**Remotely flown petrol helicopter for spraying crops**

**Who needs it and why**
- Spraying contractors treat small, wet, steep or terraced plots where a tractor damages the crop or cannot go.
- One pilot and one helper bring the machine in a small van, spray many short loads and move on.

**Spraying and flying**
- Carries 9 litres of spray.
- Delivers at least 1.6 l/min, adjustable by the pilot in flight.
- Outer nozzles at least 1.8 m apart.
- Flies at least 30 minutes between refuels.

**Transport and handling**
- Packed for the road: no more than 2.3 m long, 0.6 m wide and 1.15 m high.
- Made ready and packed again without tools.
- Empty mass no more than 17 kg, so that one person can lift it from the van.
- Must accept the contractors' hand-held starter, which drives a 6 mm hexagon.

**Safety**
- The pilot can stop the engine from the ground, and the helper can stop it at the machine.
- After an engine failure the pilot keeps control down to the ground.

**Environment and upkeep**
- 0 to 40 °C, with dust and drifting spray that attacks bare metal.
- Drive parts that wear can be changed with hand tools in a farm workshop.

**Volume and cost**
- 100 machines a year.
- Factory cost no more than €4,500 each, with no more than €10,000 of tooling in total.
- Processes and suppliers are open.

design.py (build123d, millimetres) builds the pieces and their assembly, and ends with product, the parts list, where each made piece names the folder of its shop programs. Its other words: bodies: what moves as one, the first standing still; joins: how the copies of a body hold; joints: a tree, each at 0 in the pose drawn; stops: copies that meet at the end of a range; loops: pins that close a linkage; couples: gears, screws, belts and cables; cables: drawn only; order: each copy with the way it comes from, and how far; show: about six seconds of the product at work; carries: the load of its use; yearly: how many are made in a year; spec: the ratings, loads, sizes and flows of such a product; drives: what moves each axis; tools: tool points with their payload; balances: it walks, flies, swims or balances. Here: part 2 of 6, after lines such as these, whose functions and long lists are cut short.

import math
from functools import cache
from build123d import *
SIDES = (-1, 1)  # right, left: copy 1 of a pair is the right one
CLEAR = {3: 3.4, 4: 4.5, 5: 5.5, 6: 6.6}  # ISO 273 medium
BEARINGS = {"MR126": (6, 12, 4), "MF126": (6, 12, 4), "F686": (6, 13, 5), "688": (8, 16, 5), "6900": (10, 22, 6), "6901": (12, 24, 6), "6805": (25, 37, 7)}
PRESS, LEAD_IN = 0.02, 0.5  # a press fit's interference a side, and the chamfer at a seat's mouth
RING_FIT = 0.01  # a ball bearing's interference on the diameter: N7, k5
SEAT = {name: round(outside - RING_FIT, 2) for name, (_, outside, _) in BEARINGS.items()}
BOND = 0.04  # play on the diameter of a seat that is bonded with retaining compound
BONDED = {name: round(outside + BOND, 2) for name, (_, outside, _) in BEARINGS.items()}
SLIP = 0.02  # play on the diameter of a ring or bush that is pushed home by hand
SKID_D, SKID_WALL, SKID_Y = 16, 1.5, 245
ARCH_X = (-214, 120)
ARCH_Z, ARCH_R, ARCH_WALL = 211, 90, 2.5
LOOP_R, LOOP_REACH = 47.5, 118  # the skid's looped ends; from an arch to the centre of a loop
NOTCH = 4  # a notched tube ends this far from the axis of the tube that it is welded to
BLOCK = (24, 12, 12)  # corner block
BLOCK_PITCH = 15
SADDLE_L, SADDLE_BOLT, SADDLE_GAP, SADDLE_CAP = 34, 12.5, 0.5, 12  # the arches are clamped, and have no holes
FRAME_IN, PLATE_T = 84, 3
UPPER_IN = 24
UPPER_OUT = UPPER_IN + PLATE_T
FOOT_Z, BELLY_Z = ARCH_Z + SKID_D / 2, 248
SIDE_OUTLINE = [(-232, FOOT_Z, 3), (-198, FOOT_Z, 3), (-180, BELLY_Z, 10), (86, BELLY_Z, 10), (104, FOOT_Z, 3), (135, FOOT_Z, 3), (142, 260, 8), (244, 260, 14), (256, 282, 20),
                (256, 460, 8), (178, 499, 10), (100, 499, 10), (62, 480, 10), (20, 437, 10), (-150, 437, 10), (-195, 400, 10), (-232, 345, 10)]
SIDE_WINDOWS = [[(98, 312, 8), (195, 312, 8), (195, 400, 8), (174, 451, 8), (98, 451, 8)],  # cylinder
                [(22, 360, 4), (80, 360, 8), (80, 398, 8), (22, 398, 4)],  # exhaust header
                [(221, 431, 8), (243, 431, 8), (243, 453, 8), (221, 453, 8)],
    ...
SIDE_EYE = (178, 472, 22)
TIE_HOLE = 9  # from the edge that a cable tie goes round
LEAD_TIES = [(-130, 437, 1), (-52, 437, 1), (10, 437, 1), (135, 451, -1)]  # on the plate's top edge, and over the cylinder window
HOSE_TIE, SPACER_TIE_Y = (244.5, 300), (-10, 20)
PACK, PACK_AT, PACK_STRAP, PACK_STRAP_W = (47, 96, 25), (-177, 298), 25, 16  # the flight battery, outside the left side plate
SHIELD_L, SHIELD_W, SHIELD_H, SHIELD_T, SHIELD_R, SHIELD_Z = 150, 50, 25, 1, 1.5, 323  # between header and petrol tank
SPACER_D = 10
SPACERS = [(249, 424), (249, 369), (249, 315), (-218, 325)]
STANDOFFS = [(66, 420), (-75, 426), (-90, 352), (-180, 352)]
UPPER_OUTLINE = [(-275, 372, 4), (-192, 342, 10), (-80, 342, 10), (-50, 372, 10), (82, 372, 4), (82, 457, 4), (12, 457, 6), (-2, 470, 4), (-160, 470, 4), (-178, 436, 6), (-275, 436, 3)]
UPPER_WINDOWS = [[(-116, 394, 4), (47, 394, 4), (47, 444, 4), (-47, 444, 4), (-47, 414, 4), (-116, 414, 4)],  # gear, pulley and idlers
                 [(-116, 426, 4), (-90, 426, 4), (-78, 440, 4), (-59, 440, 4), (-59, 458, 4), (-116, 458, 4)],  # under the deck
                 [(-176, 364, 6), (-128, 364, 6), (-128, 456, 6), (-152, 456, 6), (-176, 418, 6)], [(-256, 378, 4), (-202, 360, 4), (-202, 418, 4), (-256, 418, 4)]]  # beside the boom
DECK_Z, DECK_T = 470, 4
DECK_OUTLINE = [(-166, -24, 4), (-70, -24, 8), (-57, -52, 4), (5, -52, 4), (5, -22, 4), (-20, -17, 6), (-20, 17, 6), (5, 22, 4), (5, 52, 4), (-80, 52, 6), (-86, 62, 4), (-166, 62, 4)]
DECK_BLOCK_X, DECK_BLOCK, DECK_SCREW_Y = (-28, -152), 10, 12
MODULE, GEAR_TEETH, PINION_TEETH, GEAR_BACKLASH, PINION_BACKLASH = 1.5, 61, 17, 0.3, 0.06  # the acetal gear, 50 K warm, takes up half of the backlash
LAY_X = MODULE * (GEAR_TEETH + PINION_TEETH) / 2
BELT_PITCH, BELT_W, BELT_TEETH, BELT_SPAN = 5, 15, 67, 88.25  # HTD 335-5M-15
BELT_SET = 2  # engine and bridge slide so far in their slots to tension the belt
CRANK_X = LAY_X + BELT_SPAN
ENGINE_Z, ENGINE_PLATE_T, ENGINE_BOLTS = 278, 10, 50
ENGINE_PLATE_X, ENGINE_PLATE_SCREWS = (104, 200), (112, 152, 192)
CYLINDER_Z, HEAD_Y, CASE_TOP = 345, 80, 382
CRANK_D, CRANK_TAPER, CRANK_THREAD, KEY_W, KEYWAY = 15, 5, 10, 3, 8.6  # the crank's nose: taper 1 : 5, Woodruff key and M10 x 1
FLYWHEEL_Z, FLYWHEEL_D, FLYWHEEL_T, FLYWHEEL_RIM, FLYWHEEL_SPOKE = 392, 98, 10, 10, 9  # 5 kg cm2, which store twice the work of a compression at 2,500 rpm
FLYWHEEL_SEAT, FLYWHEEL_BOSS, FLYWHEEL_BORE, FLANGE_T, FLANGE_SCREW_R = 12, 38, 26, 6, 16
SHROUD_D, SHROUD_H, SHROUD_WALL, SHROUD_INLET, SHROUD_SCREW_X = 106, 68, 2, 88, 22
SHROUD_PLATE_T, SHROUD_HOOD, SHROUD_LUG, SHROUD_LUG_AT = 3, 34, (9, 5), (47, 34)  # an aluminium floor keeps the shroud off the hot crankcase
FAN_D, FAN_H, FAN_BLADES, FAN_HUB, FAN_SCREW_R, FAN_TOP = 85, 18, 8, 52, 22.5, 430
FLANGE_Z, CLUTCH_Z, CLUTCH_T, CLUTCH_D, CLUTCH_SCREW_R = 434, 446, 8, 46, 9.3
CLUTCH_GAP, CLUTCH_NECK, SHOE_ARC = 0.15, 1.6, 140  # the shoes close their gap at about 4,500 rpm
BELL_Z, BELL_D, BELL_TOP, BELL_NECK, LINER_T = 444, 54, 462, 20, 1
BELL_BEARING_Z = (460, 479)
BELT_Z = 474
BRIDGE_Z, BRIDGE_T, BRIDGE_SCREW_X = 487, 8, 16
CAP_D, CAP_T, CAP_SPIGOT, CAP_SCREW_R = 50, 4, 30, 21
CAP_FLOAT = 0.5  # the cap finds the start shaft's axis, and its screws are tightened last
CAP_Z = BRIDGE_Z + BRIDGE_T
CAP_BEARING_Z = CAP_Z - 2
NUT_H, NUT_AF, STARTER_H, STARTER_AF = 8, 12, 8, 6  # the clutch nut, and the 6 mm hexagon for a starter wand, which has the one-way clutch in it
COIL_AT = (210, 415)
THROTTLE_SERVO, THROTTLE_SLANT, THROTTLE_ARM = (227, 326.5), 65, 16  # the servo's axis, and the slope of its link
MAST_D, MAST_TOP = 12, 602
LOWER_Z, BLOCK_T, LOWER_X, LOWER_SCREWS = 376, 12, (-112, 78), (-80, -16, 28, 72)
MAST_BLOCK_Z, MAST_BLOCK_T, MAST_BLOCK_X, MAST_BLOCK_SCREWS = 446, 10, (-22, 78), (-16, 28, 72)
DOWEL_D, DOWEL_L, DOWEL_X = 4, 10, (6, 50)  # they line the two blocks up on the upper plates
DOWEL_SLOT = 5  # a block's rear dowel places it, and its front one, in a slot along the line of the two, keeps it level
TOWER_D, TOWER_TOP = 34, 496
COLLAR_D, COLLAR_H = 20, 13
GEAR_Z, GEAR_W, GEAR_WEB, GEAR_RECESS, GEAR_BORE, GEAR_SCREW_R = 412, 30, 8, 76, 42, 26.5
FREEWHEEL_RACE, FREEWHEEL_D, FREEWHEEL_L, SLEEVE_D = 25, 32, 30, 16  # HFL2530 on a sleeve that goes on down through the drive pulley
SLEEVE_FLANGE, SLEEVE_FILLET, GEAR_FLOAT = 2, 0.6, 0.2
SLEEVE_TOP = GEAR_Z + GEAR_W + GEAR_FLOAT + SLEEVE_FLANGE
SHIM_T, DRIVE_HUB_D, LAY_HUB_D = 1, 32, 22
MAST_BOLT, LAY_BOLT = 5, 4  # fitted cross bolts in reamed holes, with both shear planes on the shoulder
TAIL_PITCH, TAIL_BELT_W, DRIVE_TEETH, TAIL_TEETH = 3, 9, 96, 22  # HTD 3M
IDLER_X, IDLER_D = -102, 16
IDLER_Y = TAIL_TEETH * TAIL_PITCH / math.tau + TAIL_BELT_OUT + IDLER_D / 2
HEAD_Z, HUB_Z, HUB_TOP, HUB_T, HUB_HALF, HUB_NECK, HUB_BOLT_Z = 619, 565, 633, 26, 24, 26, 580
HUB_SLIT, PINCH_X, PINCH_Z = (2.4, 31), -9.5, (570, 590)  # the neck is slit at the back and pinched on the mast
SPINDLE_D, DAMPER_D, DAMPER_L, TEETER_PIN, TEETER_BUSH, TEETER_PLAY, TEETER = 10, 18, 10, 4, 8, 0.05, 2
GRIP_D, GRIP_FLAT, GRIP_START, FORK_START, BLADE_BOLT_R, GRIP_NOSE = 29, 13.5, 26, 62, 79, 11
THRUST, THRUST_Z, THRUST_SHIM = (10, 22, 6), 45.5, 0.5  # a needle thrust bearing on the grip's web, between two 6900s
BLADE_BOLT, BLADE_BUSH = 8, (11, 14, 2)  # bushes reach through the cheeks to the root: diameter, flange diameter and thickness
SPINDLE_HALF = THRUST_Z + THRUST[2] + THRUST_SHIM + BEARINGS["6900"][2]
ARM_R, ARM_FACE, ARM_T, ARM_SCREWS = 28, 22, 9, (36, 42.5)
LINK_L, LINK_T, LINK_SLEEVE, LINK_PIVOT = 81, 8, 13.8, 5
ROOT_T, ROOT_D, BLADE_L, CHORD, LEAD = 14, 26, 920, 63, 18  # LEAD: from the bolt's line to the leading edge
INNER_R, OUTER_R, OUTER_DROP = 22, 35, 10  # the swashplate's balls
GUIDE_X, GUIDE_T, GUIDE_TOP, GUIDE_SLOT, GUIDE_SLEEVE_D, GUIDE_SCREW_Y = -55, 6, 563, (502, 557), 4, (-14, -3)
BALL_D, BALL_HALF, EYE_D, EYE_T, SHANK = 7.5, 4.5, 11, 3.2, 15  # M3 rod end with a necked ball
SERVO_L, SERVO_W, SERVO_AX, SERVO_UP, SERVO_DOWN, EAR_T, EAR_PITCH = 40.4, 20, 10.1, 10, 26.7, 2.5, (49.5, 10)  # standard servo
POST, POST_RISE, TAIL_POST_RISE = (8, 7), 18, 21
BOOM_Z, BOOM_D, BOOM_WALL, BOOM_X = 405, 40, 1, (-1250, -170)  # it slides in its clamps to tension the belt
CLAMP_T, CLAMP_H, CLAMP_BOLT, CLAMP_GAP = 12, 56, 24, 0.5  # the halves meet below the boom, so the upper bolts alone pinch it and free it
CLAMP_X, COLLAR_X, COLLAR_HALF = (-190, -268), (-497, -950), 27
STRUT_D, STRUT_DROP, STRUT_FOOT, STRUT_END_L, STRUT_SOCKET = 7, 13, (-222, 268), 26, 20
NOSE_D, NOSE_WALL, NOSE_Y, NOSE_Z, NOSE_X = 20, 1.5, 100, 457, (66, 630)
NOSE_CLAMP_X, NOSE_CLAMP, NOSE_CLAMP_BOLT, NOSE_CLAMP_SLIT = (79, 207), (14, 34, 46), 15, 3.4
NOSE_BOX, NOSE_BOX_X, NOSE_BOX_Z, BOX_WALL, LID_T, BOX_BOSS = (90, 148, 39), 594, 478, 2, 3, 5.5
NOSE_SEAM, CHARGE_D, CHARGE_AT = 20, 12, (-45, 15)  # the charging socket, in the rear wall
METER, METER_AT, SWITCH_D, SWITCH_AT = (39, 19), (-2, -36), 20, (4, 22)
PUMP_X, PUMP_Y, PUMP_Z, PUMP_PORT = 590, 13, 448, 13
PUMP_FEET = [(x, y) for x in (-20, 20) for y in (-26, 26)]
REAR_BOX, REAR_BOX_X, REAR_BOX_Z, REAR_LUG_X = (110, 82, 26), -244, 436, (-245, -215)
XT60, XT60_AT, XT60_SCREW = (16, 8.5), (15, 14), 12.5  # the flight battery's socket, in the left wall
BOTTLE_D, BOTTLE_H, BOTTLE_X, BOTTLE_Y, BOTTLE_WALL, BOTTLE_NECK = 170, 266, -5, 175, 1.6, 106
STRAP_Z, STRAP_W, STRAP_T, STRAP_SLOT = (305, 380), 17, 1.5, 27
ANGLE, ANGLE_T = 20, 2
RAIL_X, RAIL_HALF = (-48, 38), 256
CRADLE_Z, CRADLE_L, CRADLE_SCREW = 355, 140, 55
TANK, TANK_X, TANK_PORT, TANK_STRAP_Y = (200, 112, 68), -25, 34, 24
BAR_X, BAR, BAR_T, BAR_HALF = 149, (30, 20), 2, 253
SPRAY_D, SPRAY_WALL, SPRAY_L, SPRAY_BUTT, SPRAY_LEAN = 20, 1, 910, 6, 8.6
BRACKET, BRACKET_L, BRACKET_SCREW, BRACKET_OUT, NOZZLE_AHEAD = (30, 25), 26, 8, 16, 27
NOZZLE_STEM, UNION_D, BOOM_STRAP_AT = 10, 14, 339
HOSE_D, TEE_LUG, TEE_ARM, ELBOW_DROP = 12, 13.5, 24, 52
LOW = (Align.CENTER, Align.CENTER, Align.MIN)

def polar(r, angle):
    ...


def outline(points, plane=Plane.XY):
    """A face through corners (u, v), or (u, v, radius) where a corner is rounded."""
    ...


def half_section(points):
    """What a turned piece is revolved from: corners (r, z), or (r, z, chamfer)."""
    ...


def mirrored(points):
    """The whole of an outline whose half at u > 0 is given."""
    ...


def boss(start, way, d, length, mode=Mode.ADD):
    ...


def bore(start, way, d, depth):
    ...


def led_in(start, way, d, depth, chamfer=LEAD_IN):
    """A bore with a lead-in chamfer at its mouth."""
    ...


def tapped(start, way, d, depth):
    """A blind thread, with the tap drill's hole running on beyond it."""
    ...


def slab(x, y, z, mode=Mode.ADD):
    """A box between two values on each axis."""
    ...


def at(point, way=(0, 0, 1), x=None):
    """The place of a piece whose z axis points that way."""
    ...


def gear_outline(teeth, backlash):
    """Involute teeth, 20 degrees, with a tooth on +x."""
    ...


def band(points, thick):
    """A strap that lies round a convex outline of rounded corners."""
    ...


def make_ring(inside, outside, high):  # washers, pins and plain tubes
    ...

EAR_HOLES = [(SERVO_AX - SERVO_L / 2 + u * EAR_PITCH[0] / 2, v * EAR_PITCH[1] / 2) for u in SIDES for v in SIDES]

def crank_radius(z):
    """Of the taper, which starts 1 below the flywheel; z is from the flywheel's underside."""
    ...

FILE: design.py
@cache
def make_bottle_elbow():  # push-in elbow, M16 x 1.5, with an O-ring in its flange; the bottle's floor lies on z = 0, the hose leaves along y
    with BuildPart() as elbow:
        revolve(half_section([(0, -ELBOW_DROP - 11), (11, -ELBOW_DROP - 11, 3), (11, -8), (16, -8), (16, 0), (8, 0), (8, 6), (0, 6)]), Axis.Z)
        boss((0, 0, -ELBOW_DROP), (0, 1, 0), 19, TEE_ARM)
        bore((0, 0, 6), (0, 0, -1), 9, ELBOW_DROP + 10)
        bore((0, 0, -ELBOW_DROP), (0, 1, 0), HOSE_D + 0.2, TEE_ARM)
    return elbow.part


@cache
def make_hose_tee():  # push-in tee along y, its branch on +x; the lug bears on x = 0
    with BuildPart() as tee:
        boss((10, -TEE_ARM, 0), (0, 1, 0), 19, 2 * TEE_ARM)
        boss((10, 0, 0), (1, 0, 0), 18, TEE_ARM)
        slab((0, 4), (-5, 5), (0, TEE_LUG + 4))
        bore((10, -TEE_ARM, 0), (0, 1, 0), HOSE_D + 0.2, 2 * TEE_ARM)
        bore((10, 0, 0), (1, 0, 0), HOSE_D + 0.4, TEE_ARM)
        bore((0, 0, TEE_LUG), (1, 0, 0), CLEAR[3], 4)
    return tee.part


def make_release_collar():
    return make_ring(HOSE_D + 0.2, 19, 3)


@cache
def make_nozzle_body():  # it sprays along z; its stem goes through the bracket under z = 0; the drip valve points along -y
    with BuildPart() as body:
        revolve(half_section([(2.5, -9), (NOZZLE_STEM / 2, -9), (NOZZLE_STEM / 2, 0), (9.5, 0), (9.5, 4), (7.5, 4), (7.5, 36), (9, 36), (9, 52), (2.5, 52)]), Axis.Z)
        boss((0, -5, 25), (0, -1, 0), 14, 9)
        with Locations(at((0, -12, 25), (0, -1, 0))):
            Cylinder(13, 10, align=LOW)
            with Locations((0, 0, 10)):
                Cone(13, 7, 8, align=LOW)
        slab((-1, 1), (5, 10), (4, 36))
    return body.part


@cache
def make_hose_shank(ways):  # the elbow or tee that screws onto a nozzle's stem; union nuts hold the hose
    with BuildPart() as shank:
        revolve(half_section([(0, -24), (7, -24, 2), (7, -8), (9, -8), (9, -ANGLE_T), (0, -ANGLE_T)]), Axis.Z)
        for s in ways:
            boss((0, 0, -16), (0, s, 0), 11, 30)
            boss((0, s * 19, -16), (0, s, 0), UNION_D, 11)
        for s in ways:
            bore((0, 0, -16), (0, s, 0), 6, 30)
        bore((0, 0, 0), (0, 0, -1), NOZZLE_STEM, 10)
        bore((0, 0, 0), (0, 0, -1), 7, 20)
    return shank.part


@cache
def make_boom_strap():  # round the boom and its hose; its loose end, which wraps the nose tube, is left off
    r = SPRAY_D / 2
    with BuildPart() as strap:
        extrude(band([(-r, -r, r), (NOZZLE_AHEAD + 4, -r, r), (NOZZLE_AHEAD + 4, r, r), (-r, r, r)], STRAP_T), amount=11, both=True)
    return strap.part


def make_tube_tie():  # round the left nose tube at the origin and both hoses under it
    r = NOSE_D / 2
    with BuildPart() as tie:
        extrude(band([(-r, r, r), (-r, -24, 6), (r + 7, -24, 6), (r + 7, -r, 4), (r, r, r - 1)], 1), amount=2, both=True)
        slab((-2.5, 2.5), (r + 0.5, r + 4.5), (-2.5, 2.5))
    return tie.part


def cable_tie(corners, width):
    """Round an outline, with its head at the first corner."""
    x, y = corners[0][:2]
    with BuildPart() as tie:
        extrude(band(corners, 1), amount=width / 2, both=True)
        slab((x - 4, x - 0.5), (y + 2, y + 6), (-width / 2 - 1, width / 2 + 1))
    return tie.part


@cache
def make_lead_tie():  # through the side plate at the origin and over its edge; the leads lie on -x
    return cable_tie([(-4, 1.5, 1), (PLATE_T, 1.5), (PLATE_T, TIE_HOLE), (-4, TIE_HOLE, 1)], 2.5)


@cache
def make_spacer_tie():  # round the middle spacer at the origin and the leads over it; x points aft
    r = SPACER_D / 2
    return cable_tie([(-r, -r, r), (r, -r, r), (r + 5, r + 8, 4), (-r, r + 8, 4)], 2.5)


def make_hose_tie():  # through the left side plate at the origin, and round its front edge and both hoses; x points aft and y inward
    return cable_tie([(-16, -33, 2), (-1.5, -33, 6), (-1.5, 0), (-16, 0, 3)], 2.5)


@cache
def make_pack_strap():  # round the flight battery and through the side plate, on whose outer face the origin lies
    half, out = PACK[0] / 2, PACK[2]
    with BuildPart() as strap:
        extrude(band([(-half, -PLATE_T), (half, -PLATE_T), (half, out, 1), (-half, out, 1)], STRAP_T), amount=PACK_STRAP_W / 2, both=True)
    return strap.part


def make_power_socket():  # XT60E-M; the wall's face is z = 0
    wide, high = XT60
    with BuildPart() as socket:
        with BuildSketch():
            RectangleRounded(2 * XT60_SCREW + 9, 16, 4)
            with Locations((-XT60_SCREW, 0), (XT60_SCREW, 0)):
                Circle(CLEAR[3] / 2, mode=Mode.SUBTRACT)
        extrude(amount=2)
        slab((-wide / 2, wide / 2), (-high / 2, high / 2), (-12, 0))
        extrude(xt60_nose(0), amount=-8, mode=Mode.SUBTRACT)
    return socket.part


def xt60_nose(grow):
    u, v = XT60[0] / 2 - 1.2 + grow, XT60[1] / 2 - 1 + grow
    return outline([(-u, -v), (u - 2, -v), (u, 2 - v), (u, v - 2), (u - 2, v), (-u, v)], Plane.XY.offset(2))


def make_power_plug():  # in the socket's coordinates
    with BuildPart() as plug:
        extrude(xt60_nose(PRESS), amount=-7.5)
        slab((-XT60[0] / 2, XT60[0] / 2), (-XT60[1] / 2, XT60[1] / 2), (2, 16))
    return plug.part


def make_charge_socket():  # GX12; the wall's face is z = 0
    r = CHARGE_D / 2
    with BuildPart() as socket:
        revolve(half_section([(0, -9), (r, -9, 0.5), (r, 0), (7.5, 0), (7.5, 2), (r, 2), (r, 7, 0.5), (4.7, 7), (4.7, 0), (0, 0)]), Axis.Z)
    return socket.part


def make_charge_cap():  # pushed onto the socket, in whose coordinates it is drawn
    r = CHARGE_D / 2 - PRESS
    with BuildPart() as cap:
        revolve(half_section([(0, 7), (r, 7), (r, 2), (7.5, 2), (7.5, 8.5, 0.5), (0, 8.5)]), Axis.Z)
    return cap.part


def make_charge_nut():
    with BuildPart() as nut:
        with BuildSketch():
            RegularPolygon(7.5, 6, major_radius=False)
        extrude(amount=2.5)
        Hole(CHARGE_D / 2)
    return nut.part


@cache
def make_nozzle_cap():
    with BuildPart() as cap:
        revolve(half_section([(9, 44), (13, 44), (13, 56, 1.5), (10.5, 57), (9.5, 65, 1), (4.5, 65), (4.5, 52), (9, 52)]), Axis.Z)
        for s in SIDES:
            extrude(outline([(s * 10, 45), (s * 18, 52, 1), (s * 18, 58, 1), (s * 9, 60)], Plane.XZ), amount=1.2, both=True)
    return cap.part


@cache
def make_nozzle_tip():
    with BuildPart() as tip:
        boss((0, 0, 52), (0, 0, 1), 9, 13)
        slab((-3.5, 3.5), (-5.5, 5.5), (65, 70))
        bore((0, 0, 52), (0, 0, 1), 1.2, 18)
        slab((-0.5, 0.5), (-5.5, 5.5), (68.5, 70), Mode.SUBTRACT)  # the fan's slit
    return tip.part


def make_pump():  # diaphragm pump; the origin is on its axis between the feet, which lie on top
    top = NOSE_Z + NOSE_D / 2 - PUMP_Z
    with BuildPart() as pump:
        boss((-42, 0, 0), (1, 0, 0), 32, 46)
        extrude(outline([(-21, -18, 7), (21, -18, 7), (21, 17, 7), (-21, 17, 7)], Plane.YZ.offset(2)), amount=28)
        slab((-25, 25), (-31, 31), (top - 3, top))
        slab((-20, 20), (-8, 8), (10, top))
        for s in SIDES:
            boss((30, s * PUMP_PORT, 0), (1, 0, 0), 9, 26)
            boss((45, s * PUMP_PORT, 0), (1, 0, 0), UNION_D, 11)
            bore((24, s * PUMP_PORT, 0), (1, 0, 0), 6, 32)
        with Locations(*PUMP_FEET):
            Hole(CLEAR[3] / 2)
    return pump.part


def make_fuel_tank():
    with BuildPart() as tank:
        Box(*TANK, align=LOW)
        fillet(tank.edges(), 14)
        offset(amount=-1.2, mode=Mode.SUBTRACT)
        boss((TANK[0] / 2 - 1, 0, TANK_PORT), (1, 0, 0), 30, 9)  # stopper with feed, filler and vent pipes
        for y in (-8, 0, 8):
            boss((TANK[0] / 2, y, TANK_PORT), (1, 0, 0), 3.5, 16)
    return tank.part


@cache
def make_tank_strap():
    left, right = TANK_X - TANK[0] / 2, TANK_X + TANK[0] / 2
    with BuildPart() as strap:
        corners = [(RAIL_X[0] - ANGLE / 2, -ANGLE), (RAIL_X[1] + ANGLE / 2, -ANGLE), (right + 0.5, 4), (right + 0.5, TANK[2], 14), (left - 0.5, TANK[2], 14), (left - 0.5, 0, 12)]
        extrude(band(corners, STRAP_T), amount=8, both=True)
    return strap.part


@cache
def make_case(length, width, high, r=2):  # batteries and sealed radio units
    with BuildPart() as case:
        Box(length, width, high, align=LOW)
        fillet(case.edges().filter_by(Axis.Z), r)
        chamfer(case.edges().group_by(Axis.Z)[-1], r / 2)
    return case.part


def make_voltmeter():  # its bezel lies on z = 0
    with BuildPart() as meter:
        Box(METER[0] + 3, METER[1] + 3, 0.8, align=LOW)
        slab((-METER[0] / 2 + 0.1, METER[0] / 2 - 0.1), (-METER[1] / 2 + 0.1, METER[1] / 2 - 0.1), (-11, 0))
        for s in SIDES:  # catches
            slab((s * (METER[0] / 2 - 1), s * (METER[0] / 2 + 0.4)), (-4, 4), (-4.5, 0.7 - LID_T))
    return meter.part


def make_round_switch():  # the panel's face is z = 0
    with BuildPart() as switch:
        revolve(half_section([(0, -15), (9.9, -15), (9.9, -4.5), (10.4, -BOX_WALL - 0.1), (9.9, -BOX_WALL - 0.1), (9.9, 0), (11.5, 0), (11.5, 1.8, 0.6), (8, 1.8), (7, 3), (0, 2)]), Axis.Z)
        for s in SIDES:
            slab((s * 3.5 - 0.4, s * 3.5 + 0.4), (-2.4, 2.4), (-21, -15))
    return switch.part


# ---------------------------------------------------------------- landing gear and frame

def make_skid():  # one tube, looped up at both ends and notched to the arches
    rear, front = ARCH_X
    with BuildPart() as skid:
        with BuildLine() as path:
            Line((rear - LOOP_REACH, 0), (front + LOOP_REACH, 0))
            for x, s in zip(ARCH_X, SIDES):
                ThreePointArc((x + s * LOOP_REACH, 0), (x + s * (LOOP_REACH + LOOP_R), LOOP_R), (x + s * LOOP_REACH, 2 * LOOP_R))
                Line((x + s * LOOP_REACH, 2 * LOOP_R), (x + s * NOTCH, 2 * LOOP_R))
        with BuildSketch(Plane(path.wire() @ 0, z_dir=path.wire() % 0)):
            Circle(SKID_D / 2)
            Circle(SKID_D / 2 - SKID_WALL, mode=Mode.SUBTRACT)
        sweep(path=path.wire())
        for x, d in ((rear, SKID_D), (front, SKID_D), (BAR_X, CLEAR[4])):
            bore((x, 2 * LOOP_R + SKID_D, 0), (0, -1, 0), d, 2 * SKID_D)
    return skid.part


def make_arch():
    high = ARCH_Z - SKID_D / 2
    with BuildPart() as arch:
        with BuildLine() as path:
            FilletPolyline((-SKID_Y, NOTCH), (-SKID_Y, high), (SKID_Y, high), (SKID_Y, NOTCH), radius=ARCH_R)
        with BuildSketch(Plane(path.wire() @ 0, z_dir=path.wire() % 0)):
            Circle(SKID_D / 2)
            Circle(SKID_D / 2 - ARCH_WALL, mode=Mode.SUBTRACT)
        sweep(path=path.wire())
        for s in SIDES:
            bore((s * SKID_Y, 0, SKID_D), (0, 0, -1), SKID_D, 2 * SKID_D)
    return arch.part


def make_corner_block():
    with BuildPart() as block:
        Box(*BLOCK, align=LOW)
        chamfer(block.edges().filter_by(Axis.Z), 1)
        Hole(2)
        for s in SIDES:
            bore((s * BLOCK_PITCH / 2, -BLOCK[1] / 2, BLOCK[2] / 2), (0, 1, 0), 3, BLOCK[1])
    return block.part


def saddle_half(high):  # the origin is on the arch's axis, which runs along y
    with BuildPart() as half:
        slab((-SADDLE_L / 2, SADDLE_L / 2), (-BLOCK[1] / 2, BLOCK[1] / 2), (SADDLE_GAP, high))
        bore((0, -BLOCK[1], 0), (0, 1, 0), SKID_D, 2 * BLOCK[1])
    return half.part


def make_arch_saddle():
    with BuildPart() as saddle:
        add(saddle_half(SKID_D / 2 + BLOCK[2]))
        for s in SIDES:
            tapped((s * SADDLE_BOLT, 0, SADDLE_GAP), (0, 0, 1), 4, 14)
            bore((s * BLOCK_PITCH / 2, -BLOCK[1] / 2, (SKID_D + BLOCK[2]) / 2), (0, 1, 0), 3, BLOCK[1])
    return saddle.part


def make_saddle_cap():
    with BuildPart() as cap:
        add(saddle_half(SADDLE_CAP))
        with Locations((-SADDLE_BOLT, 0), (SADDLE_BOLT, 0)):
            Hole(CLEAR[4] / 2)
    return cap.part


ENGINE_HOLES = [(x, ENGINE_Z - ENGINE_PLATE_T / 2) for x in ENGINE_PLATE_SCREWS]
FRAME_HOLES = [*SPACERS, *STANDOFFS, *ENGINE_HOLES]
BRIDGE_HOLES = [(CRANK_X + s * BRIDGE_SCREW_X, BRIDGE_Z + BRIDGE_T / 2) for s in SIDES]
NOSE_HOLES = [(x, NOSE_Z + s * NOSE_CLAMP_BOLT) for x in NOSE_CLAMP_X for s in SIDES]
FOOT_HOLES = [(x + s * BLOCK_PITCH / 2, FOOT_Z + BLOCK[2] / 2) for x in ARCH_X for s in SIDES]
RAIL_HOLES = [(x + s * BLOCK_PITCH / 2, BELLY_Z + BLOCK[2] / 2) for x in RAIL_X for s in SIDES]
CRADLE_HOLES = [(BOTTLE_X + s * CRADLE_SCREW, CRADLE_Z - 12) for s in SIDES]
THROTTLE_HOLES = [(THROTTLE_SERVO[0] + v, THROTTLE_SERVO[1] + u) for u, v in EAR_HOLES]


def make_side_plate():  # drawn in the side view: its y is the height
    with BuildPart() as plate:
        with BuildSketch():
            add(outline(SIDE_OUTLINE))
            add([outline(w) for w in SIDE_WINDOWS], mode=Mode.SUBTRACT)
            with Locations(SIDE_EYE[:2]):
                Circle(SIDE_EYE[2] / 2, mode=Mode.SUBTRACT)
            with Locations((THROTTLE_SERVO[0], THROTTLE_SERVO[1] + SERVO_AX - SERVO_L / 2)):
                RectangleRounded(SERVO_W + 1.5, SERVO_L + 1.5, 2.2, mode=Mode.SUBTRACT)
            with Locations(*[(BOTTLE_X + s * (STRAP_SLOT + 4), z) for s, z in ((-1, STRAP_Z[0]), (1, STRAP_Z[0]), (-1, STRAP_Z[1]))]):
                RectangleRounded(8, STRAP_W + 6, 2.2, mode=Mode.SUBTRACT)
            with Locations(*[(PACK_AT[0] + s * (PACK[0] / 2 + 2), PACK_AT[1] + v * PACK_STRAP) for s in SIDES for v in SIDES]):
                RectangleRounded(4, PACK_STRAP_W + 4, 1.5, mode=Mode.SUBTRACT)
            with Locations((THROTTLE_BALL.position.X, THROTTLE_BALL.position.Z + 3)):  # a notch for the key of the throttle's link screw
                SlotCenterToCenter(6, 6, rotation=90, mode=Mode.SUBTRACT)
            with Locations(*ENGINE_HOLES, *BRIDGE_HOLES):
                SlotCenterToCenter(BELT_SET, CLEAR[4], mode=Mode.SUBTRACT)
        extrude(amount=PLATE_T)
        with Locations(*SPACERS, *STANDOFFS, *NOSE_HOLES, COIL_AT, HOSE_TIE, *[(x, z - s * TIE_HOLE) for x, z, s in LEAD_TIES]):
            Hole(CLEAR[4] / 2)
        with Locations(*FOOT_HOLES, *RAIL_HOLES, *CRADLE_HOLES, *THROTTLE_HOLES, STRUT_FOOT):
            Hole(CLEAR[3] / 2)
    return plate.part


BLOCK_HOLES = [*((x, LOWER_Z + BLOCK_T / 2) for x in LOWER_SCREWS), *((x, MAST_BLOCK_Z + MAST_BLOCK_T / 2) for x in MAST_BLOCK_SCREWS)]
DOWEL_HOLES = [(x, z) for z in (LOWER_Z + BLOCK_T / 2, MAST_BLOCK_Z + MAST_BLOCK_T / 2) for x in DOWEL_X]
DECK_HOLES = [(x, DECK_Z - DECK_BLOCK / 2) for x in DECK_BLOCK_X]
LUG_HOLES = [(x, REAR_BOX_Z - 6) for x in REAR_LUG_X]


def make_upper_plate():
    with BuildPart() as plate:
        extrude(outline(UPPER_OUTLINE), amount=PLATE_T)
        for window in UPPER_WINDOWS:
            extrude(outline(window), amount=PLATE_T, mode=Mode.SUBTRACT)
        with Locations(*STANDOFFS, *BLOCK_HOLES):
            Hole(CLEAR[4] / 2)
        with Locations(*DOWEL_HOLES[::2]):
            Hole(DOWEL_D / 2)
        with BuildSketch():
            with Locations(*DOWEL_HOLES[1::2]):
                SlotOverall(DOWEL_SLOT, DOWEL_D)
        extrude(amount=PLATE_T, mode=Mode.SUBTRACT)
        with Locations(*DECK_HOLES, *LUG_HOLES, *[(x, BOOM_Z + s * CLAMP_BOLT) for x in CLAMP_X for s in SIDES]):
            Hole(CLEAR[3] / 2)
    return plate.part


SHIELD_HOLES = [(s * CRADLE_SCREW, CRADLE_HOLES[0][1] - SHIELD_Z) for s in SIDES]


def make_heat_shield():  # its flange lies on the side plate at z = 0, with y up; its leaf reaches inward under the header
    t = SHIELD_T
    with BuildPart() as shield:
        extrude(outline([(SHIELD_H, 0), (SHIELD_H, t), (t, t, SHIELD_R), (t, SHIELD_W), (0, SHIELD_W), (0, 0, SHIELD_R + t)], Plane.YZ), amount=SHIELD_L / 2, both=True)
        with Locations(*SHIELD_HOLES):
            Hole(CLEAR[3] / 2)
    return shield.part


def spacer(length):
    with BuildPart() as post:
        revolve(half_section([(0, 0), (SPACER_D / 2, 0, 0.5), (SPACER_D / 2, length, 0.5), (0, length)]), Axis.Z)
        tapped((0, 0, 0), (0, 0, 1), 4, 11)
        tapped((0, 0, length), (0, 0, -1), 4, 11)
    return post.part


def make_frame_spacer():
    return spacer(2 * FRAME_IN)


def make_stand_off():
    return spacer(FRAME_IN - UPPER_OUT)


def make_deck():
    with BuildPart() as deck:
        extrude(outline(DECK_OUTLINE), amount=DECK_T)
        with Locations(*[(p.position.X, p.position.Y) for p in POSTS], *[(x, s * DECK_SCREW_Y) for x in DECK_BLOCK_X for s in SIDES], *[(GUIDE_X, y) for y in GUIDE_SCREW_Y]):
            Hole(CLEAR[3] / 2)
        with Locations((-OUTER_R - 2, 0)):  # the rear link's eye dips into it
            Hole(EYE_D / 2 + 0.5)
    return deck.part


def make_deck_block():
    with BuildPart() as block:
        Box(DECK_BLOCK, 2 * UPPER_IN, DECK_BLOCK, align=LOW)
        for s in SIDES:
            bore((0, s * DECK_SCREW_Y, 0), (0, 0, 1), 3, DECK_BLOCK)
            tapped((0, s * UPPER_IN, DECK_BLOCK / 2), (0, -s, 0), 3, 6.5)
    return block.part


def servo_post(rise):
    with BuildPart() as post:
        Box(*POST, rise + SERVO_W / 2, align=LOW)
        tapped((0, 0, 0), (0, 0, 1), 3, 7.5)
        for s in SIDES:
            bore((0, -POST[1] / 2, rise + s * EAR_PITCH[1] / 2), (0, 1, 0), 3, POST[1])
    return post.part


def make_servo_post():
    return servo_post(POST_RISE)


def make_tail_servo_post():
    return servo_post(TAIL_POST_RISE)


# ---------------------------------------------------------------- engine bay

def make_engine_plate():
    rear, front = (x - CRANK_X for x in ENGINE_PLATE_X)
    with BuildPart() as plate:
        slab((rear, front), (-FRAME_IN, FRAME_IN), (0, ENGINE_PLATE_T))
        Hole(20)
        for s in SIDES:
            extrude(outline([(rear + 7, s * 37, 6), (front - 7, s * 37, 6), (front - 7, s * 68, 6), (rear + 7, s * 68, 6)]), amount=ENGINE_PLATE_T, mode=Mode.SUBTRACT)
            for x in ENGINE_PLATE_SCREWS:
                tapped((x - CRANK_X, s * FRAME_IN, ENGINE_PLATE_T / 2), (0, -s, 0), 4, 11)
        with GridLocations(ENGINE_BOLTS, ENGINE_BOLTS, 2, 2):
            Hole(CLEAR[5] / 2)
    return plate.part


SHROUD_LUGS = [(u * SHROUD_LUG_AT[0], v * SHROUD_LUG_AT[1]) for u in SIDES for v in SIDES]


def make_shroud():  # a drum round fan and flywheel, with a hood that leads the air down over each cylinder; the origin is on the crankcase
    def hood(t):
        return outline(mirrored([(FRAME_IN - 2 - t, floor - t), (FRAME_IN - 2 - t, 14 - t / 2, 12 - t), (40 - t, SHROUD_H - 4 - t, 6)]), Plane.YZ)
    floor, throat = SHROUD_PLATE_T, FAN_TOP - FAN_H - CASE_TOP
    with BuildPart() as shroud:
        revolve(outline([(0, floor), (SHROUD_D / 2, floor), (SHROUD_D / 2, SHROUD_H, 4), (0, SHROUD_H)], Plane.XZ), Axis.Z)
        extrude(hood(0), amount=SHROUD_HOOD, both=True)
        for x, y in SHROUD_LUGS:
            with BuildSketch(Plane.XY.offset(floor)):
                with Locations(Pos(x, y) * Rot(0, 0, math.degrees(math.atan2(y, x))) * Pos(-4, 0)):
                    SlotCenterToCenter(8, SHROUD_LUG[0])
            extrude(amount=SHROUD_LUG[1])
            bore((x, y, floor), (0, 0, 1), CLEAR[3], SHROUD_LUG[1])
        bore((0, 0, 0), (0, 0, 1), SHROUD_D - 2 * SHROUD_WALL, SHROUD_H - SHROUD_WALL - 1)
        extrude(hood(SHROUD_WALL), amount=SHROUD_HOOD - SHROUD_WALL, both=True, mode=Mode.SUBTRACT)
        boss((0, 0, throat), (0, 0, 1), SHROUD_INLET + 2 * SHROUD_WALL, SHROUD_H - throat - 1)  # a duct round the fan
        bore((0, 0, throat), (0, 0, 1), SHROUD_INLET, SHROUD_H)
    return shroud.part


def make_shroud_plate():  # open under both hoods
    x, y = (v + SHROUD_LUG[0] / 2 for v in SHROUD_LUG_AT)
    gap = SHROUD_HOOD - SHROUD_WALL
    with BuildPart() as plate:
        extrude(outline(mirrored([(gap, -24, 4), (gap, -y - 3, 1), (x, -y - 1, 4), (SHROUD_D / 2 + 1, 0, 60), (x, y + 1, 4), (gap, y + 3, 1), (gap, 24, 4)])), amount=SHROUD_PLATE_T)
        Hole(16.5)
        with Locations((-SHROUD_SCREW_X, 0), (SHROUD_SCREW_X, 0)):
            Hole(CLEAR[4] / 2)
        with Locations(*SHROUD_LUGS):
            Hole(1.5)
    return plate.part


FAN_SCREWS = [(0, s * FAN_SCREW_R) for s in SIDES]
FLANGE_SCREWS = [polar(FLANGE_SCREW_R, a) for a in range(45, 360, 90)]

def flywheel_blank():
    top, land = FLANGE_Z - FLYWHEEL_Z, crank_radius(FLYWHEEL_SEAT - 1)
    with BuildPart() as turned:
        revolve(half_section([(crank_radius(0), 0), (FLYWHEEL_D / 2, 0, 0.5), (FLYWHEEL_D / 2, FLYWHEEL_T, 0.5), (FLYWHEEL_BOSS / 2, FLYWHEEL_T), (FLYWHEEL_BOSS / 2, top, 0.4), (FLYWHEEL_BORE / 2, top, 0.4),
                              (FLYWHEEL_BORE / 2, FLYWHEEL_SEAT), (land, FLYWHEEL_SEAT), (land, FLYWHEEL_SEAT - 1)]), Axis.Z)
    return turned.part


def make_flywheel():  # keyed on the crank's taper; its boss centres the start shaft
    with BuildPart() as wheel:
        add(flywheel_blank())
        with BuildSketch() as windows:
            Circle(FLYWHEEL_D / 2 - FLYWHEEL_RIM)
            Circle(FLYWHEEL_BOSS / 2 + 1, mode=Mode.SUBTRACT)
            for a in (0, 90):
                Rectangle(FLYWHEEL_D, FLYWHEEL_SPOKE, rotation=a, mode=Mode.SUBTRACT)
            fillet(windows.vertices(), 5.5)
        extrude(amount=FLYWHEEL_T, mode=Mode.SUBTRACT)
        slab((0, KEYWAY), (-KEY_W / 2, KEY_W / 2), (0, FLYWHEEL_SEAT), Mode.SUBTRACT)
        for x, y in FAN_SCREWS:
            bore((x, y, 0), (0, 0, 1), 3, FLYWHEEL_T)
        for x, y in FLANGE_SCREWS:
            tapped((x, y, FLANGE_Z - FLYWHEEL_Z), (0, 0, -1), 3, 7)
    return wheel.part


def make_fan():  # blows down as it turns anticlockwise; the origin is its top, and its hub stands on the flywheel
    with BuildPart() as fan:
        for k in range(FAN_BLADES):
            with Locations(Rot(0, 0, 360 * k / FAN_BLADES) * Pos(FAN_D / 4 + 10, 0, -FAN_H / 2) * Rot(40, 0, 0)):
                Box(FAN_D / 2 - 20, 24, 2)
        with Locations((0, 0, -FAN_H)):
            Cylinder(FAN_D / 2, FAN_H, align=LOW, mode=Mode.INTERSECT)
        boss((0, 0, 0), (0, 0, -1), FAN_HUB, FAN_TOP - FLYWHEEL_Z - FLYWHEEL_T)
        Hole(FLYWHEEL_BOSS / 2 + 0.15)
        with Locations(*FAN_SCREWS):
            Hole(CLEAR[3] / 2)
    return fan.part


START_TOP = CAP_BEARING_Z + 5 + NUT_H + 1 - FLANGE_Z


def make_start_shaft():  # spigoted and bolted on the flywheel; it carries clutch and bell, and ends in M8 x 1 and the starter's hexagon
    clutch, seat, spigot, flange = CLUTCH_Z - FLANGE_Z, BELL_BEARING_Z[0] - FLANGE_Z, (FLYWHEEL_BORE - RING_FIT) / 2, FLYWHEEL_BOSS / 2
    table = FLANGE_SCREW_R - 3.2
    with BuildPart() as shaft:
        revolve(half_section([(0, -4), (spigot, -4, 0.5), (spigot, 0), (flange, 0, 0.4), (flange, FLANGE_T, 0.4), (table, FLANGE_T), (table, clutch, 0.4), (5.2, clutch), (5.2, seat, 0.3), (4, seat),
                              (4, START_TOP, 0.65), (0, START_TOP)]), Axis.Z)
        with BuildSketch(Plane.XY.offset(START_TOP)):
            RegularPolygon(STARTER_AF / 2, 6, major_radius=False)
            Circle(3.35, mode=Mode.INTERSECT)
        extrude(amount=STARTER_H)
        for s in SIDES:
            tapped((s * CLUTCH_SCREW_R, 0, clutch), (0, 0, -1), 4, 7.5)
        with Locations(*FLANGE_SCREWS):
            Hole(CLEAR[3] / 2)
    return shaft.part


def make_clutch():  # two leading shoes on spring necks, at rest
    rim = CLUTCH_D / 2 - CLUTCH_GAP
    with BuildPart() as clutch:
        with BuildSketch():
            Circle(rim)
            for a in (0, 180):
                SlotArc(Edge.make_circle(15.5, start_angle=a, end_angle=a + SHOE_ARC), 3.4, mode=Mode.SUBTRACT)
                with Locations(Rot(0, 0, a + SHOE_ARC) * Pos(20.5, 0)):
                    SlotCenterToCenter(10, 3.4, mode=Mode.SUBTRACT)
                with Locations(polar(rim - CLUTCH_NECK - 4, a)):
                    Circle(4, mode=Mode.SUBTRACT)
        extrude(amount=CLUTCH_T)
        Hole(5.25)
        with Locations((-CLUTCH_SCREW_R, 0), (CLUTCH_SCREW_R, 0)):
            Hole(CLEAR[4] / 2)
    return clutch.part


def make_clutch_bell():
    web, top, seat, end = (z - BELL_Z for z in (BELL_TOP - 4, BELL_TOP, BELL_BEARING_Z[0], BELL_BEARING_Z[1] + 5))
    drum, neck, rings = CLUTCH_D / 2 + LINER_T, BELL_NECK / 2, BONDED["688"] / 2  # the pulley screws on the neck (M20 x 1), and the drive tightens it
    with BuildPart() as bell:
        revolve(half_section([(drum, 0, 0.3), (BELL_D / 2, 0, 0.5), (BELL_D / 2, top, 2), (13, top), (13, BELT_Z - BELT_W / 2 - 1.5 - BELL_Z), (neck, BELT_Z - BELT_W / 2 - 1.5 - BELL_Z), (neck, end, 0.4),
                              (rings, end, 0.3), (rings, seat), (7, seat), (7, web), (drum, web)]), Axis.Z)
    return bell.part


def sleeve(inside, outside, length):
    with BuildPart() as tube:
        revolve(half_section([(inside / 2, 0), (outside / 2, 0, 0.2), (outside / 2, length, 0.2), (inside / 2, length)]), Axis.Z)
    return tube.part


def make_bell_spacer():  # between the inner rings
    return sleeve(8.1, 10.5, BELL_BEARING_Z[1] - BELL_BEARING_Z[0] - 5)


def make_cap_spacer():
    return sleeve(8.1, 10.5, CAP_BEARING_Z - BELL_BEARING_Z[1] - 5)


CAP_SCREWS = [polar(CAP_SCREW_R, a) for a in (0, 120, 240)]


def make_bridge():
    end = BRIDGE_SCREW_X + 7
    with BuildPart() as bridge:
        extrude(outline(mirrored([(end, -FRAME_IN), (end, -62, 20), (44, 0, 60), (end, 62, 20), (end, FRAME_IN)])), amount=BRIDGE_T)
        Hole(CAP_SPIGOT / 2)
        with Locations(*CAP_SCREWS):
            Hole(1.5)
        for s in SIDES:
            extrude(outline(mirrored([(27, s * 31, 4), (15, s * 66, 4)])), amount=BRIDGE_T, mode=Mode.SUBTRACT)
            for x in (-BRIDGE_SCREW_X, BRIDGE_SCREW_X):
                tapped((x, s * FRAME_IN, BRIDGE_T / 2), (0, -s, 0), 4, 11)
    return bridge.part


def make_bearing_cap():
    seat, spigot, ring = CAP_BEARING_Z - CAP_Z, CAP_SPIGOT / 2 - CAP_FLOAT, SEAT["688"] / 2
    with BuildPart() as cap:
        revolve(half_section([(7, -5), (spigot, -5, 0.5), (spigot, 0), (CAP_D / 2, 0), (CAP_D / 2, CAP_T, 0.8), (ring, CAP_T, 0.5), (ring, seat), (7, seat)]), Axis.Z)
        with Locations(*CAP_SCREWS):
            Hole(1.5 + CAP_FLOAT)
    return cap.part


def make_clutch_nut():  # clamps the inner rings
    with BuildPart() as nut:
        revolve(half_section([(4, 0), (5.25, 0), (5.25, 2), (7.5, 2), (7.5, NUT_H), (4, NUT_H)]), Axis.Z)
        with BuildSketch():
            RegularPolygon(NUT_AF / 2, 6, major_radius=False)
        extrude(amount=NUT_H, mode=Mode.INTERSECT)
    return nut.part


# ---------------------------------------------------------------- gearbox

def make_lower_block():
    with BuildPart() as block:
        slab(LOWER_X, (-UPPER_IN, UPPER_IN), (0, BLOCK_T))
        for rear, front, half in ((-72, -24, 16), (18, 42, 9)):
            extrude(outline([(rear, -half, 6), (front, -half, 6), (front, half, 6), (rear, half, 6)]), amount=BLOCK_T, mode=Mode.SUBTRACT)
        for x, name in ((0, "6901"), (LAY_X, "6900")):
            led_in((x, 0, 0), (0, 0, 1), SEAT[name], BEARINGS[name][2])
            bore((x, 0, 0), (0, 0, 1), BEARINGS[name][1] - 3, BLOCK_T)
        for s in SIDES:
            bore((IDLER_X, s * IDLER_Y, 0), (0, 0, 1), 5, BLOCK_T)
            for x in LOWER_SCREWS:
                tapped((x, s * UPPER_IN, BLOCK_T / 2), (0, -s, 0), 4, 10.5)
            for x in DOWEL_X:
                bore((x, s * UPPER_IN, BLOCK_T / 2), (0, -s, 0), DOWEL_D - PRESS, DOWEL_L - 2)
    return block.part


def make_mast_block():
    top = TOWER_TOP - MAST_BLOCK_Z
    with BuildPart() as block:
        slab(MAST_BLOCK_X, (-UPPER_IN, UPPER_IN), (0, MAST_BLOCK_T))
        Cylinder(TOWER_D / 2, top, align=LOW)
        for x, z, name in ((0, top, "6901"), (LAY_X, MAST_BLOCK_T, "6900")):
            led_in((x, 0, z), (0, 0, -1), SEAT[name], BEARINGS[name][2])
            bore((x, 0, z), (0, 0, -1), BEARINGS[name][1] - 3, z)
        for s in SIDES:
            for x in MAST_BLOCK_SCREWS:
                tapped((x, s * UPPER_IN, MAST_BLOCK_T / 2), (0, -s, 0), 4, 10.5)
            for x in DOWEL_X:
                bore((x, s * UPPER_IN, MAST_BLOCK_T / 2), (0, -s, 0), DOWEL_D - PRESS, DOWEL_L - 2)
    return block.part


LAY_BEARING_Z = MAST_BLOCK_Z + MAST_BLOCK_T - BEARINGS["6900"][2]
DRIVE_HUB, LAY_HUB, TAIL_HUB = 10, 8, 6  # lengths of the pulleys' hubs
DRIVE_SCREW_Z = BOOM_Z - TAIL_BELT_W / 2 - 1.5 - DRIVE_HUB / 2
LAY_SCREW_Z = BELT_Z - BELT_W / 2 - 1.5 - LAY_HUB / 2
COLLAR_SCREW_Z = TOWER_TOP + COLLAR_H / 2
FLAT, FLAT_W = 0.6, 7  # the flats for set screws


def make_mast():
    length = MAST_TOP - LOWER_Z
    with BuildPart() as mast:
        revolve(half_section([(0, 0), (MAST_D / 2, 0, 0.5), (MAST_D / 2, length, 0.8), (0, length)]), Axis.Z)
        tapped((0, 0, 0), (0, 0, 1), 6, 10)
        for z in (DRIVE_SCREW_Z, HUB_BOLT_Z):
            bore((0, -MAST_D, z - LOWER_Z), (0, 1, 0), MAST_BOLT, 2 * MAST_D)
        slab((-5, 5), (-MAST_D, FLAT - MAST_D / 2), (COLLAR_SCREW_Z - LOWER_Z - FLAT_W / 2, COLLAR_SCREW_Z - LOWER_Z + FLAT_W / 2), Mode.SUBTRACT)
    return mast.part


def make_mast_collar():
    with BuildPart() as collar:
        revolve(half_section([(MAST_D / 2, 0, 0.3), (7.8, 0), (7.8, 1), (COLLAR_D / 2, 1, 0.4), (COLLAR_D / 2, COLLAR_H, 0.6), (MAST_D / 2, COLLAR_H, 0.3)]), Axis.Z)
        bore((0, 0, COLLAR_H / 2), (0, -1, 0), 4, COLLAR_D)
    return collar.part


def make_mast_spacer():  # between the freewheel's sleeve and the upper inner ring
    return sleeve(12.2, 15.5, TOWER_TOP - BEARINGS["6901"][2] - SLEEVE_TOP)


GEAR_SCREWS = [polar(GEAR_SCREW_R, a) for a in range(0, 360, 60)]


SLEEVE_FOOT = LOWER_Z + BEARINGS["6901"][2]
SLEEVE_STEP, SLEEVE_L = GEAR_Z - SHIM_T - SLEEVE_FOOT, SLEEVE_TOP - SLEEVE_FOOT
GEAR_RIM = (GEAR_W - GEAR_WEB) / 2


def make_freewheel_race(stock=0):  # a case-hardened sleeve, standing on the lower mast bearing; its flange keeps the gear down; stock is left for grinding
    stem, race, flange = SLEEVE_D / 2 + stock, FREEWHEEL_RACE / 2 + stock, FREEWHEEL_D / 2 + 1
    with BuildPart() as sleeve:
        revolve(half_section([(MAST_D / 2, 0), (stem, 0, 0.4 + stock), (stem, SLEEVE_STEP), (race, SLEEVE_STEP, 0.6 + stock), (race, SLEEVE_L - SLEEVE_FLANGE), (flange, SLEEVE_L - SLEEVE_FLANGE),
                              (flange, SLEEVE_L, 0.4), (MAST_D / 2, SLEEVE_L)]), Axis.Z)
        for shoulder in (SLEEVE_STEP, SLEEVE_L - SLEEVE_FLANGE):
            fillet(sleeve.edges().filter_by(GeomType.CIRCLE).filter_by_position(Axis.Z, shoulder, shoulder).sort_by(SortBy.RADIUS)[0], SLEEVE_FILLET)
        bore((0, -SLEEVE_D, DRIVE_SCREW_Z - SLEEVE_FOOT), (0, 1, 0), MAST_BOLT, 2 * SLEEVE_D)
    return sleeve.part


def make_gear_hub():  # steel, to back the freewheel's drawn cup
    seat, cup, flange = GEAR_BORE / 2 - 0.02, FREEWHEEL_D / 2 - PRESS, GEAR_SCREW_R + 4.5
    with BuildPart() as hub:
        revolve(half_section([(cup, 0, 0.3), (seat, 0, 0.4), (seat, GEAR_RIM - 5), (flange, GEAR_RIM - 5, 0.4), (flange, GEAR_RIM, 0.4), (seat, GEAR_RIM), (seat, GEAR_W, 0.6), (cup, GEAR_W, 0.4)]), Axis.Z)
        with Locations(*GEAR_SCREWS):
            Hole(2)
    return hub.part


def make_main_gear():
    with BuildPart() as gear:
        extrude(gear_outline(GEAR_TEETH, GEAR_BACKLASH), amount=GEAR_W, dir=(0, 0, 1))
        bore((0, 0, 0), (0, 0, 1), GEAR_RECESS, GEAR_RIM)
        bore((0, 0, GEAR_W), (0, 0, -1), GEAR_RECESS, GEAR_RIM)
        Hole(GEAR_BORE / 2)
        with Locations(*GEAR_SCREWS):
            Hole(CLEAR[4] / 2)
    return gear.part


PINION_Z = (GEAR_Z - LOWER_Z, GEAR_Z + GEAR_W + 1 - LOWER_Z)


def make_layshaft():  # the pinion is cut on it
    upper, top = LAY_BEARING_Z - LOWER_Z, BELT_Z + BELT_W / 2 + 2.5 - LOWER_Z
    with BuildPart() as shaft:
        revolve(half_section([(0, 0), (5, 0, 0.4), (5, 6), (6.5, 6), (6.5, upper), (5, upper), (5, top, 0.6), (0, top)]), Axis.Z)
        extrude(Pos(0, 0, PINION_Z[0]) * gear_outline(PINION_TEETH, PINION_BACKLASH), amount=PINION_Z[1] - PINION_Z[0], dir=(0, 0, 1))
        tapped((0, 0, 0), (0, 0, 1), 5, 11)
        bore((0, -10, LAY_SCREW_Z - LOWER_Z), (0, 1, 0), LAY_BOLT, 20)
    return shaft.part


# ---------------------------------------------------------------- rotor head and swashplate

HUB_OUTLINE = mirrored([(HUB_NECK / 2, HUB_Z - HEAD_Z), (HUB_NECK / 2, -18, 6), (HUB_HALF, -13), (HUB_HALF, HUB_TOP - HEAD_Z)])
HUB_CHAMFER = 6
HUB_SLIT_OUTLINE = mirrored([(HUB_SLIT[0] / 2, HUB_Z - HEAD_Z - 3), (HUB_SLIT[0] / 2, HUB_Z - HEAD_Z + HUB_SLIT[1], 1.18)])


def make_rotor_hub():  # the origin is the middle of the spindle
    low, top = HUB_Z - HEAD_Z, HUB_TOP - HEAD_Z
    with BuildPart() as hub:
        extrude(outline(HUB_OUTLINE, Plane.YZ), amount=HUB_T / 2, both=True)
        for s in SIDES:
            extrude(outline([(s * HUB_T / 2, top - HUB_CHAMFER), (s * HUB_T / 2, top), (s * (HUB_T / 2 - HUB_CHAMFER), top)], Plane.XZ), amount=HUB_HALF, both=True, mode=Mode.SUBTRACT)
        for s in SIDES:
            led_in((0, s * HUB_HALF, 0), (0, -s, 0), DAMPER_D, DAMPER_L - 1)
            bore((0, s * HUB_HALF, 0), (0, -s, 0), SPINDLE_D + 3, HUB_HALF)
            led_in((s * HUB_T / 2, 0, 0), (-s, 0, 0), TEETER_BUSH, HUB_T / 2)
        led_in((0, 0, low), (0, 0, 1), MAST_D, MAST_TOP - HUB_Z + 1)
        bore((0, -HUB_NECK / 2, HUB_BOLT_Z - HEAD_Z), (0, 1, 0), MAST_BOLT, HUB_NECK)
        extrude(outline(HUB_SLIT_OUTLINE, Plane.YZ), amount=HUB_T, dir=(-1, 0, 0), mode=Mode.SUBTRACT)
        for z in PINCH_Z:
            bore((PINCH_X, 0, z - HEAD_Z), (0, 1, 0), CLEAR[3], HUB_NECK)
            bore((PINCH_X, 0, z - HEAD_Z), (0, -1, 0), 3, HUB_NECK)
    return hub.part


def make_spindle(stock=0):  # each blade pulls on it with 4 kN; stock is left for grinding
    r, edge = SPINDLE_D / 2 + stock, 0.5 + stock
    with BuildPart() as spindle:
        revolve(half_section([(0, -SPINDLE_HALF), (r, -SPINDLE_HALF, edge), (r, SPINDLE_HALF, edge), (0, SPINDLE_HALF)]), Axis.Z)
        for s in SIDES:
            tapped((0, 0, s * SPINDLE_HALF), (0, 0, -s), 6, 13)
        bore((-SPINDLE_D, 0, 0), (1, 0, 0), TEETER_PIN - PRESS, 2 * SPINDLE_D)
    return spindle.part


def make_teeter_bush():
    with BuildPart() as bush:
        revolve(half_section([((TEETER_PIN + TEETER_PLAY) / 2, -5), ((TEETER_BUSH - BOND) / 2, -5, 0.4), ((TEETER_BUSH - BOND) / 2, 0), (7, 0), (7, 1.5, 0.5), ((TEETER_PIN + TEETER_PLAY) / 2, 1.5)]), Axis.Z)
    return bush.part


GRIP_END = BLADE_BOLT_R + GRIP_NOSE
GRIP_OUTLINE = mirrored([(GRIP_D / 2 + 1, GRIP_START - 1), (GRIP_D / 2 + 1, FORK_START - 16), (GRIP_NOSE - 0.8, GRIP_END - 0.5, GRIP_NOSE - 1)])
GRIP_FORK = mirrored([(ROOT_T / 2, GRIP_END + 5), (ROOT_T / 2, FORK_START, 3.3)])


def grip_sleeve():  # the inner bearing is pressed in from the hub's side; the outer one slides in behind the thrust bearing, through a relieved mouth
    inner, outer, web = SEAT["6900"] / 2, (BEARINGS["6900"][1] + SLIP) / 2, SPINDLE_D / 2 + 1.5
    shoulder, mouth = GRIP_START + BEARINGS["6900"][2], outer + 0.2
    with BuildPart() as turned:
        revolve(half_section([(inner, GRIP_START, LEAD_IN), (GRIP_D / 2, GRIP_START, 1.2), (GRIP_D / 2, GRIP_END), (mouth, GRIP_END), (mouth, SPINDLE_HALF + 1), (outer, SPINDLE_HALF), (outer, THRUST_Z), (web, THRUST_Z),
                              (web, shoulder + 1), (inner - 1.7, shoulder + 1), (inner - 1.7, shoulder), (inner, shoulder)]), Axis.Z)
    return turned.part


def make_grip():  # z runs outward from the mast, x toward the leading edge, y down
    with BuildPart() as grip:
        add(grip_sleeve())
        extrude(outline(GRIP_OUTLINE, Plane.XZ), amount=GRIP_FLAT, both=True, mode=Mode.INTERSECT)
        extrude(outline(GRIP_FORK, Plane.YZ), amount=GRIP_D, both=True, mode=Mode.SUBTRACT)
        slab((GRIP_FLAT, GRIP_D), (-GRIP_D, GRIP_D), (0, GRIP_END), Mode.SUBTRACT)
        bore((0, -GRIP_D, BLADE_BOLT_R), (0, 1, 0), BLADE_BUSH[0], 2 * GRIP_D)
        for z in ARM_SCREWS:
            bore((0, 0, z), (1, 0, 0), 3, GRIP_D)
    return grip.part


def root_bush(bolt, size, reach):  # the origin is on the cheek; it carries the bolt right up to the blade's root, and clamps the root
    d, flange, thick = size
    with BuildPart() as bush:
        revolve(half_section([(bolt / 2, -reach), ((d - SLIP) / 2, -reach, 0.3), ((d - SLIP) / 2, 0), (flange / 2, 0), (flange / 2, thick, 0.3), (bolt / 2, thick)]), Axis.Z)
    return bush.part


def make_blade_bush():
    return root_bush(BLADE_BOLT, BLADE_BUSH, GRIP_FLAT - ROOT_T / 2)


def make_pitch_arm():  # in the grip's coordinates
    pad = GRIP_FLAT + 4.5
    with BuildPart() as arm:
        corners = [(GRIP_FLAT, ARM_SCREWS[1] + 5), (GRIP_FLAT, ARM_FACE + 5), (ARM_R - 5, ARM_FACE), (ARM_R + 4.5, ARM_FACE), (ARM_R + 4.5, ARM_FACE + 8, 3), (pad, ARM_FACE + 9, 2.2), (pad, ARM_SCREWS[1] + 5, 1)]
        extrude(outline(corners, Plane.XZ), amount=ARM_T / 2, both=True)
        bore((ARM_R, 0, ARM_FACE), (0, 0, 1), LINK_PIVOT - 1, 10)
        for z in ARM_SCREWS:
            bore((GRIP_FLAT, 0, z), (1, 0, 0), CLEAR[3], 5)
    return arm.part


def make_pitch_link():  # hinges about x on the right pitch arm, and so drives the swashplate round; y is up
    outer, foot = ARM_FACE - 0.1, SHANK - LINK_L
    inner = outer - LINK_SLEEVE
    with BuildPart() as link:
        extrude(outline([(inner, 4.5), (inner, -5, 3), (-3.5, foot + 10, 3), (-3.5, foot), (3.5, foot), (3.5, foot + 10, 3), (outer, -5, 3), (outer, 4.5)]), amount=LINK_T / 2, both=True)
        extrude(outline([(inner + 3, -7, 1.7), (outer - 4.6, -7, 1.7), (2.2, foot + 14, 1.25)]), amount=LINK_T, both=True, mode=Mode.SUBTRACT)
        bore((inner, 0, 0), (1, 0, 0), LINK_PIVOT, LINK_SLEEVE)
        tapped((0, foot, 0), (0, 1, 0), 3, 8)
    return link.part
